**Product brief: capillary column for gas chromatography, 25 m x 0.32 mm**

**Who needs it and why**
- Laboratories that run gas chromatographs replace columns regularly. Their written methods fix the length, bore and coating, so ours must match.
- The column must be easy to handle, hang in the oven and connect.

**What the methods and instruments fix**
- Length 25 m, still full after both ends have been cut for the first installation
- Bore 0.32 mm, with a nonpolar methyl silicone film of 0.25 micron
- Both ends pass through ferrules of 0.5 mm bore
- Ovens offer either one hook or two arms 47 mm between centres, all of 3 mm rod

**Goals**
- The sample touches no metal, even at a freshly cut end
- Each end can be freed to reach a fitting at least 250 mm away
- Moving oven air reaches all 25 m, so it follows the temperature programme
- The inside arrives sealed against air, and the user can open it at the bench

**Limits**
- Body at most 210 mm across and 40 mm deep
- At most 250 mm overall with the ends as shipped
- Mass at most 30 g
- Use from -60 to 340 °C, with repeated heating from room temperature
- A light squeeze of 5 N across the body leaves no lasting bend

**Volume**
- 20,000 a year

**Maker**
- A mid-sized laboratory ware firm with machining, sheet and wire work, welding, plastics moulding, a glass shop and assembly benches. It has the usual trade suppliers for metals, plastics, glass, textiles and fasteners.

# The design

**Twenty-five metres that want to be straight**

The methods fix the bore and length, so my first choice is the tube material. Steel capillary is tough, but every cut bares metal at the mouth, where the sample passes. It is also heavy: at 0.45 mm outside and 0.32 mm inside, 25.5 m of steel weighs about 16 g against 3.9 g for coated silica. I take fused silica, 0.41 mm across, under 0.02 mm of polyimide. At 0.45 mm overall it has 0.05 mm of play in a 0.5 mm ferrule.

Silica tube is drawn straight and only bends elastically, so a coil of it keeps trying to open. Bending stress is E x r / R. At a coil radius of 88 mm that is 72,000 x 0.205 / 88 = 168 MPa. A 50 mm radius would give 295 MPa and need about 81 turns instead of 46. The usual proof stress for this tubing is 690 MPa, so either survives winding, but the stress stays on for the column's whole life. The 210 mm limit has room for the larger coil, so I use it.

One bundle of 46 turns would bury its middle turns several layers deep, where they lag behind the oven. I split the coil into four bundles of 11 or 12. Each is 1.8 mm wide and up to 2.2 mm high, and no turn has more than one other between it and the air. At a pitch of 5.2 mm, 3.0 mm stays open between bundles, except in the one bay where the turns cross over.

**A frame that holds from above, below and outside**

The coil pushes outward, so its supports must be closed on the outside. They also need a tying point above and below the stack. Two hexagonal hoops joined by six posts would do this, but with the posts outside the coil, at 94 mm radius, they take 12 x 94 + 6 x 25 = 1,278 mm of wire. In 2 mm steel that is 32 g, or 36 g with coil and ties, which is over the limit.

Instead, one line of wire goes round once. At each corner it runs outward, crosses to the other plane and comes back in, making a C open to the centre. The sides lie in turn high and low, so the number of corners must be even for the line to close. Four corners would leave 138 mm of coil between supports; six leave 92 mm. I choose six.

The two planes are 25 mm apart. The stack is 17.8 mm high in the 23 mm between the arms, which leaves 3.1 mm above and 2.1 mm below for a knot. The uprights stand 4.1 mm outside the coil.

The squeeze and the mass settle the wire size. Treating the frame as a plain ring, 5 N gives a moment of 5 x 94 / 3.14 = 150 N mm. In 2 mm wire that is 190 MPa. Welding softens the wire locally to a yield of about 205 MPa, so this is close and needs a test. Wire of 1.5 mm would see 450 MPa. Wire of 2.5 mm would weigh over 32 g by itself. Stainless 304 stands the heat without plating.

At the front, the low side becomes the hanger. A right-angled V takes a single hook and lets it slide to the middle. Two square loops, 47 mm between centres, take the two arms. All of this turns inward, because the tube's free ends cross outside it.

**Two wires, two welds**

At 20,000 a year, CNC bending from coil suits the frame, since it needs no tool made for the shape. A single closed wire would have 31 bends, and its first end would swing into the bending head before the last was made. I split it into a cage wire with 16 bends and a hanger wire with 15. Every bend has the same 3 mm radius to the wire's middle, so one tool makes them all. The shortest straight between bends is 5.3 mm, enough to grip. The ends are cut square and meet on a straight 17 mm from a corner, where jig clamps can reach. They are TIG butt welded, and the frame is passivated afterwards so that the welds are treated too.

**Holding glass without touching steel**

Between room temperature and 340 °C the steel grows away from the silica by 17e-6 x 320 x 88 = 0.5 mm on the radius. Metal clips would rub the coat through. PTFE ties are finished at about 260 °C. Glass yarn stands the heat and is soft, but that it gives by this 0.5 mm is still to be shown. I buy 0.8 mm twine, heat cleaned so that no dressing bakes off in the oven.

Each corner has two yarns. They are tied round one arm, half-knotted, passed either side of each bundle with a full twist between bundles, half-knotted again and tied round the other arm. Each bundle sits in its own eye, and the half knots keep the coil off the arms. This is hand work.

**Ends that seal, open and reach**

Push-on caps would be extra pieces, and rubber lets oxygen through slowly. I melt the tube's own ends shut. Each bead is 0.7 mm across and 1.4 mm long and uses about 7 mm of tube. It cannot enter a 0.5 mm ferrule, so nobody can install a column that is still sealed. The user scores the tube and snaps the bead off.

The ends leave the coil as straight tails of 75 and 58 mm, clear of the yarn for the torch. One is the top turn of the top bundle and the other the bottom turn of the lowest, so neither is trapped between other turns. To reach a fitting, the user draws a tail back through three or four eyes, which frees 92 mm each.

**Tubing and the order of work**

We would use 510 km of capillary a year. Drawing it needs a tower, which a laboratory ware firm doesn't have, so I buy coated tubing with an untreated bore in lengths of 25.5 m.

1. Bend both wires, weld them in the jig and passivate the frame.
2. Wind the tube into the brackets from the top bundle down.
3. Lace the six corners.
4. Leach, deactivate and coat the bore. Filling it with 0.31% of silicone by volume leaves 320 / 4 x 0.0031 = 0.25 micron after the solvent has gone.
5. Cross-link, condition and test the column.
6. Purge with nitrogen and melt both ends shut.

The bore is treated after lacing because a caged coil can be handled, put in a bath and hung in an oven.

**Check against the brief**

- Length: met. About 25.47 m is shipped, and two 15 mm cuts at each end leave 25.41 m.
- Bore: met, 0.32 mm as bought. Film: 0.25 micron by the sum above, to be tested.
- Ferrule: met at the nominal 0.45 mm. Tubing at the top of a ±0.04 mm tolerance would leave only 0.01 mm, so the order has to set a closer upper limit.
- No metal in the sample's path: met, also at a cut end.
- Reach: met with three eyes undone only if measured from the eye where each tail then leaves the coil: 321 and 304 mm along the tube, after both cuts. From the body's edge, the tails held straight reach only sqrt(88² + 321²) - 95 = 238 mm and sqrt(88² + 304²) - 95 = 221 mm, so for that the user must undo a fourth eye at each end. The drag of the yarn on the coat is to be tested.
- Oven air: the gaps are there; the temperature lag is to be tested.
- Sealed and openable: the melted ends close the bore. Each seal and the snap-off are to be tested.
- Size: met. The body is 190 mm across (limit 210) and 33.2 mm deep over the knots (limit 40), and about 220 mm overall with the tails (limit 250).
- Mass: met, about 25 g of the 30 allowed: wire 20.8, tube 3.9 and yarn 0.7.
- Temperature: the materials suit it; repeated heating of the lacings is to be tested.
- Squeeze of 5 N: to be tested, 190 MPa by the ring estimate. That leaves out the stepped corners and the hanger, so the real frame has to be worked out too; if it yields, the wire must be thicker. A full hand grip would bend the frame. That stays open, because wire thick enough to bear one would break the mass limit: the buyer must be asked whether 5 N covers handling.
- Hook and arms: to be tested in an oven. Two arms bear under the inner bars of the loops, which are straight for 14 mm, so only friction stops the frame from sliding sideways on them. If it slides, each bar needs a dip for its arm. The column hangs about 10 degrees off plumb on a hook and 16 on two arms, because the V and the loops lie in the low plane.

Two more weak spots remain. The lacing takes 240,000 hand-tied yarns a year; whether the benches can keep up has to be worked out from a timed trial. A second try at a spoiled seal also shortens its tail.

The tightest bend is where the tails join the coil, at about 66 mm radius. That gives 72,000 x 0.205 / 66 = 224 MPa, a third of the proof stress. The tubing's maker has to confirm that it can stay on for life.

design.py (build123d, millimetres) builds the pieces and their assembly, and ends with product, the parts list, where each made piece names the folder of its shop programs. Its other words: bodies: what moves as one, the first standing still; joins: how the copies of a body hold; flexible: thin and springy; order: each copy with the way it comes from, and how far; in_place: wound, tied or threaded where it sits; yearly: how many are made in a year; spec: the ratings, loads, sizes and flows of such a product.

FILE: design.py
"""GC capillary column, 25 m x 0.32 mm, laced into a six-cornered wire cage."""
from itertools import pairwise
from math import cos, radians, sin, sqrt, tan

from build123d import *


# Cage of bright-drawn wire; sizes along its middle
WIRE_D = 2
BEND_R = 1.5 * WIRE_D
CORNERS = 6
BAY = 360 / CORNERS
CHORD_R, UPRIGHT_R = 84, 94
BRACKET_HEIGHT = 25
LOWER_Z = 4.1  # the cage lies on its lower knots
UPPER_Z = LOWER_Z + BRACKET_HEIGHT
WELD_FROM_CORNER = 17
LOOP_CENTRES, LOOP_WIDTH, LOOP_DEPTH = 47, 20, 15  # for the two arms of an oven's hanger

# Capillary: stock tubing, wound cold, then lined and melted shut on its cage
TUBE_D = 0.45  # over the polyimide; takes GC column ferrules of 0.5 bore
SILICA_D = 0.41  # under the polyimide
BORE = 0.32  # lined with a silicone film of 0.25 micron
COIL_R = 88
BAY_LENGTH = COIL_R * radians(BAY)
BUNDLE_TURNS = [12, 12, 11, 12]  # with the lead-in and the lead-out: 25 m and some to trim
BUNDLE_PITCH = 5.2
BUNDLE_Z = [UPPER_Z - (i + 1) * BUNDLE_PITCH for i in range(len(BUNDLE_TURNS))]  # wound from the top down
TURN_PITCH = TUBE_D + 0.01  # the turns lie on one another
ROW = sin(radians(60))
PLACES = [(0, 1 + ROW), (0, ROW), (-1, ROW), (-1.5, 0), (-1, -ROW), (-0.5, 0),
          (0.5, 0), (1, ROW), (1.5, 0), (1, -ROW), (0, -ROW), (0, -1 - ROW)]  # a bundle's turns, outward and upward in pitches
TURNS = [(z, *place) for z, count in zip(BUNDLE_Z, BUNDLE_TURNS) for place in PLACES[-count:]]
SWELL = 2  # the turns spread so many times wider in the bay where they cross
SLACK = 2  # the first turn stands this far above its bundle at the back
INLET_TAIL, OUTLET_TAIL = 75, 58
INLET_SPLAY, OUTLET_SPLAY = 16, 18  # the straight tails spring outward from the tangent

# Tips: the tube's own silica, bared by the flame and melted into a bead that leans over
BEAD_D, BEAD_LENGTH = 0.7, 1.4
NECK_BEND_R, NECK_ANGLE, NECK_TO_BEAD = 0.7, 30, 0.5
TRIM = 15  # what each cut takes off a tail in use

# Lacings: two yarns at each corner; points outward, along the coil and upward
YARN_D = 0.8
EYE = max(PLACES)[0] * TURN_PITCH + (TUBE_D + YARN_D) / 2  # a yarn against the side of a bundle
TWIST = [(1.05, 0, 0.65), (0, YARN_D / 2, 1.75), (-YARN_D / 2, 0, BUNDLE_PITCH / 2)]  # over a bundle and round the other yarn, from the bundle's middle
HALF_KNOT = [(1, -0.6, 0.7), (0.8, -1.1, 1.5), (0.5, -0.5, 2.2), (0.4, 0.1, 2.1), (-0.1, 0.4, 1.5), (-0.8, 0.3, 1.5)]  # between bundle and arm, likewise
REEF_KNOT = [(-0.5, 1.4, -0.4), (0.4, 1.9, 1.3), (0.3, 1.3, 2.1), (-0.5, -0.2, 1.7), (-0.1, -0.9, 1.3),
             (0.7, -1.6, 2.5), (0, -1.1, 3.7), (-0.5, -0.1, 3.4), (0.3, 1.5, 2.6), (0.6, 2.5, 2.7)]  # one yarn's bight, from the middle of the arm
UPPER_END = [(0.5, 5.5, 2.5), (-1, 9, 1.5), (-2, 12, 0)]  # the loose ends lie alike at all corners
LOWER_END = [(1.5, 5, 2.8), (3, 7.5, 2.8), (3.5, 10, 2.8)]
PLIES, PLY_D, FRAY_LENGTH, FRAY_ANGLE = 3, 0.35, 2, 18
PLY_CIRCLE_R, PLY_ROOT = 0.21, 0.06  # where the plies leave the cut end


def polar(r, angle, z=0):
    return Vector(r * cos(radians(angle)), r * sin(radians(angle)), z)


def bracket(corner):
    """Out along one arm, across to the other plane and in again."""
    first, second = (LOWER_Z, UPPER_Z) if corner % 2 else (UPPER_Z, LOWER_Z)
    return [polar(r, corner * BAY, z) for r, z in ((CHORD_R, first), (UPRIGHT_R, first), (UPRIGHT_R, second), (CHORD_R, second))]


def wire_path(right, middle=()):
    """From the right weld through the given bends, and through their mirror images to the left weld."""
    right = [bracket(0)[0] - polar(WELD_FROM_CORNER, BAY), *right]
    left = [Vector(-p.X, p.Y, p.Z) for p in reversed(right)]
    with BuildLine(mode=Mode.PRIVATE) as path:
        FilletPolyline(*right, *middle, *left, radius=BEND_R)
    return path.wire()


def cage_path():
    return wire_path(bracket(0) + bracket(1))


def hanger_path():
    """The lower arms run on inward into two square loops, with a right-angled V between them."""
    outer, inner = (LOOP_CENTRES + LOOP_WIDTH) / 2, (LOOP_CENTRES - LOOP_WIDTH) / 2
    mouth = -outer * tan(radians(BAY))
    loop = [Vector(x, mouth + y, LOWER_Z) for x, y in ((outer, 0), (outer, LOOP_DEPTH), (inner, LOOP_DEPTH), (inner, 0))]
    return wire_path([*reversed(bracket(-1)[1:]), *loop], [Vector(0, mouth - inner, LOWER_Z)])


def station(turn, corner, lift=0, splay=0, swell=1):
    """Point and heading of a turn of the capillary at a corner of the cage."""
    z, out, up = TURNS[turn]
    pitch = swell * TURN_PITCH
    return polar(COIL_R + out * pitch, corner * BAY, z + up * pitch + lift), polar(1, corner * BAY + 90 + splay)


def coil_stations():
    """The bundles are packed at every lacing. Between corners 2 and 3 each turn moves on to the next place, or to the next bundle."""
    stations = [station(0, -1, splay=INLET_SPLAY), station(0, 0), station(0, 1), station(0, 1.5, SLACK)]
    for last, turn in pairwise(range(len(TURNS))):
        stations.append(station(last, 2))
        if TURNS[last][0] == TURNS[turn][0]:
            (a, way), (b, _) = station(last, 2.5, swell=SWELL), station(turn, 2.5, swell=SWELL)
            stations.append(((a + b) / 2, (way * BAY_LENGTH + b - a).normalized()))
        stations.append(station(turn, 3))
    return [*stations, station(-1, 4, splay=-OUTLET_SPLAY)]


STATIONS = coil_stations()
INLET = Plane(STATIONS[0][0], x_dir=(0, 0, 1), z_dir=-STATIONS[0][1]).offset(INLET_TAIL)
OUTLET = Plane(STATIONS[-1][0], x_dir=(0, 0, 1), z_dir=STATIONS[-1][1]).offset(OUTLET_TAIL)


def arcs_through(stations):
    """A tangent arc from each point and heading to the next, or two where one would miss the heading."""
    arcs = []
    for (a, way_a), (b, way_b) in pairwise(stations):
        arc = Edge.make_tangent_arc(a, way_a, b)
        if arc % 1 != way_b:
            along, spread = (b - a).dot(way_a + way_b), 2 * (1 - way_a.dot(way_b))
            reach = (sqrt(along**2 + spread * (b - a).length ** 2) - along) / spread
            meet = (a + b + (way_a - way_b) * reach) / 2
            arcs.append(Edge.make_tangent_arc(a, way_a, meet))
            arc = Edge.make_tangent_arc(meet, arcs[-1] % 1, b)
        arcs.append(arc)
    return arcs


def capillary_path():
    return Wire([Edge.make_line(INLET.origin, STATIONS[0][0]), *arcs_through(STATIONS), Edge.make_line(STATIONS[-1][0], OUTLET.origin)])


def yarn_path():
    """Round the upper arm, a half knot, a full twist between each two bundles, a half knot, and round the lower arm."""
    def laid(points, level, side):
        return [Vector(x, side * y, level + side * z) for x, y, z in points][::-side]

    points = laid(REEF_KNOT + UPPER_END, UPPER_Z, 1)
    for z in BUNDLE_Z:
        points += laid(HALF_KNOT if z == BUNDLE_Z[0] else TWIST[:-1], z, 1)
        points += [Vector(EYE, 0, z), *laid(HALF_KNOT if z == BUNDLE_Z[-1] else TWIST, z, -1)]
    points += laid(REEF_KNOT + LOWER_END, LOWER_Z, -1)
    lie = Edge.make_spline(points)
    return Wire(arcs_through([(p, lie.tangent_at(p)) for p in points]))


def bent_wire(path):
    with BuildPart() as wire:
        with BuildSketch(Plane(path @ 0, z_dir=path % 0)):
            Circle(WIRE_D / 2)
        sweep(path=path)
    return wire.part


def make_cage_wire():
    return bent_wire(cage_path())


def make_hanger_wire():
    return bent_wire(hanger_path())


def melted_tip():
    """From the end of the coat: a bare neck, in which the bore closes, and the bead."""
    with BuildPart() as tip:
        with BuildLine(Plane.XZ) as neck:
            CenterArc((NECK_BEND_R, 0), NECK_BEND_R, 180, -NECK_ANGLE)
        with BuildSketch():
            Circle(SILICA_D / 2)
        sweep()
        lean = Axis(neck.line @ 1 + (neck.line % 1) * NECK_TO_BEAD, neck.line % 1)
        with BuildSketch(Plane(lean.position, x_dir=lean.direction, z_dir=(0, 1, 0))):
            Ellipse(BEAD_LENGTH / 2, BEAD_D / 2)
            split(bisect_by=Plane.XZ)
        revolve(axis=lean)
        Sphere(BORE / 2, mode=Mode.SUBTRACT)
    return tip.part


def make_capillary():
    """One tube with an unbroken bore, both ends melted shut."""
    path, tip = capillary_path(), melted_tip()
    with BuildPart() as tube:
        with BuildSketch(INLET, OUTLET) as ends:
            Circle(TUBE_D / 2)
            Circle(BORE / 2, mode=Mode.SUBTRACT)
        inlet, outlet = ends.sketch.faces()
        outside, bore = (Solid.sweep(rim, path).faces().filter_by(GeomType.PLANE, reverse=True) for rim in inlet.wires())
        add(Solid(Shell([inlet, *outside, *bore, outlet])), clean=False)
        with Locations(INLET, OUTLET):
            add(tip, clean=False)
    return tube.part


def make_lacing_yarn():
    """A yarn with frayed ends. Its mate, half a turn round, closes the eyes and the knots."""
    path = yarn_path()
    with BuildPart() as yarn:
        with BuildSketch(Plane(path @ 0, z_dir=path % 0)):
            Circle(YARN_D / 2)
        sweep(path=path)
        with Locations(Plane(path @ 0, z_dir=-(path % 0)), Plane(path @ 1, z_dir=path % 1)):
            with PolarLocations(PLY_CIRCLE_R, PLIES), Locations((0, 0, -PLY_ROOT)):
                Cylinder(PLY_D / 2, FRAY_LENGTH, rotation=(0, FRAY_ANGLE, 0), align=(Align.CENTER, Align.CENTER, Align.MIN))
    return yarn.part


if __name__ == "__main__":
    yarn = make_lacing_yarn()
    assembly = Compound(children=[
        Location() * make_cage_wire(),  # Cage wire-1
        Location() * make_hanger_wire(),  # Hanger wire-1
        Location() * make_capillary(),  # Capillary-1
        *[corner * Rot(Z=turn) * yarn for corner in PolarLocations(COIL_R, CORNERS) for turn in (0, 180)],  # Lacing yarn
    ])


def tail_acts(name, way, length, lacing):
    """The bead snags in an eye and stops a ferrule, so it comes off first; a second cut takes off the end that the ferrule has soiled."""
    path = capillary_path()

    def held(from_tip, other_hand):
        at = path.position_at(way * from_tip % path.length, position_mode=PositionMode.LENGTH)
        return {"grip": "Capillary-1", "at": at, "hold": other_hand, "source": "estimated"}

    # The other hand pinches the tube right behind the score, and the stub is bent 10 beyond it
    cut = {"mate": "ceramic scoring wafer", **held(TRIM - 10, "Capillary-1"), "by": ["scored silica wall"], "curve": [[0, 0], [0.3, 0.05], [0.4, 0]]}
    left = length - TRIM
    return [
        {"act": f"score the {name} and snap off its bead", **cut},
        # Gripped in the bay behind the eye; done at three eyes in turn, it frees half a turn
        {"act": f"unthread the {name} backward through one eye", "mate": "lacing eye", **held(length + BAY_LENGTH / 3, "Hanger wire-1"),
         "by": [[yarn, "Capillary-1"] for yarn in lacing], "curve": [[0, 0], [1, 0.1], [left - 1, 0.1], [left, 0]]},
        # Gripped close to the end, so that it does not buckle; three such pushes bring it 40 past the ferrule
        {"act": f"push the cut {name} through nut and ferrule", "mate": "graphite ferrule, bore 0.5", **held(TRIM + 22, "Hanger wire-1"),
         "by": ["drag of the ferrule"], "curve": [[0, 0], [1, 0.02], [20, 0.02]]},
        {"act": f"score the {name} again and snap off its soiled end", **cut, **held(2 * TRIM - 10, "Capillary-1")},
        # With the ferrule set 5 behind the fresh end
        {"act": f"feed the {name} into the instrument", "mate": "GC column port", **held(2 * TRIM + 12, "Hanger wire-1"),
         "by": ["spring of the tail"], "curve": [[0, 0], [1, 0.02], [10, 0.03]]},
    ]


YARNS = [f"Lacing yarn-{i + 1}" for i in range(2 * CORNERS)]
product = {
    "name": "GC capillary column 25 m x 0.32 mm",
    "yearly": 20000,
    "pieces": {
        "Cage wire": {"folder": "cage_wire", "material": "stainless steel 304", "finish": "stainless steel"},
        "Hanger wire": {"folder": "hanger_wire", "material": "stainless steel 304", "finish": "stainless steel"},
        "Capillary": {"bought": "fused silica capillary tubing 0.32 x 0.45, polyimide coated, untreated bore, 25.5 m off the spool",
                      "material": "quartz glass", "finish": "#d4bd2a paint", "grams": 3.9, "flexible": True},
        "Lacing yarn": {"bought": "glass fibre twine 0.8 mm, heat cleaned", "material": "glass fabric", "finish": "white fabric", "grams": 0.06},
    },
    "bodies": {"column": []},  # one body, though the tails bend and slide through their lacings
    "joins": [
        ["Hanger wire-1", "Cage wire-1", "weld"],  # two TIG butt welds in a jig, without filler or upset
        *[[yarn, "Cage wire-1", "tie"] for yarn in YARNS[:-4]],
        *[[yarn, "Hanger wire-1", "tie"] for yarn in YARNS[-4:]],
        *[[yarn, "Capillary-1", "tie"] for yarn in YARNS],
        *[[yarn, mate, "tie"] for yarn, mate in zip(YARNS[::2], YARNS[1::2])],  # a half knot and a reef knot at each arm
    ],
    "order": [
        {"put": ["Cage wire-1"]},
        {"put": ["Hanger wire-1"], "from": [0, -1, 0], "travel": 20},
        {"put": ["Capillary-1"], "in_place": "wound"},
        *[{"put": [yarn], "in_place": "tied"} for yarn in YARNS],
    ],
    "spec": {
        "size": [2 * UPRIGHT_R + WIRE_D, None, UPPER_Z + LOWER_Z],
        "grams": 25,
        "wetted": ["Capillary-1"],
        "meets": ["helium", "hexane", "isopropanol"],
        "range_c": [-60, 340],
        "bar": 1,
        "after_lacing": [  # bench work on each caged column, in this order
            "leach the bore with dilute acid, rinse, and dry under nitrogen",
            "deactivate with silazane, and rinse",
            "fill with 0.31% by volume of dimethylpolysiloxane in pentane, plug one end, and evaporate under vacuum in a water bath: film 0.25 micron",
            "cross-link without oxygen, rinse, and condition under helium to 340 C",
            "test retention, plates, peak shape and bleed",
            "purge with nitrogen, and melt both ends shut in an oxy-hydrogen flame",
        ],
        "flows": [{"of": "helium", "bar": 0.4, "in": INLET.offset(-2).origin, "out": OUTLET.offset(-2).origin, "bore": BORE}],  # once both beads are cut off
        "acts": [
            {"act": "lift", "mate": "bench", "grip": "Cage wire-1", "at": (bracket(1)[-1] + bracket(2)[0]) / 2,
             "by": ["weight"], "curve": [[0, 0], [1, 0.25], [100, 0.25]], "source": "worked"},
            {"act": "hang in the oven", "mate": "oven hanger", "grip": "Hanger wire-1", "at": (bracket(-1)[-1] + bracket(0)[0]) / 2,
             "by": ["weight"], "curve": [[0, 0.25], [9, 0.25], [10, 0]], "source": "worked"},
            *tail_acts("inlet tail", 1, INLET_TAIL, YARNS[-2:]),
            *tail_acts("outlet tail", -1, OUTLET_TAIL, YARNS[-4:-2]),
        ],
    },
}
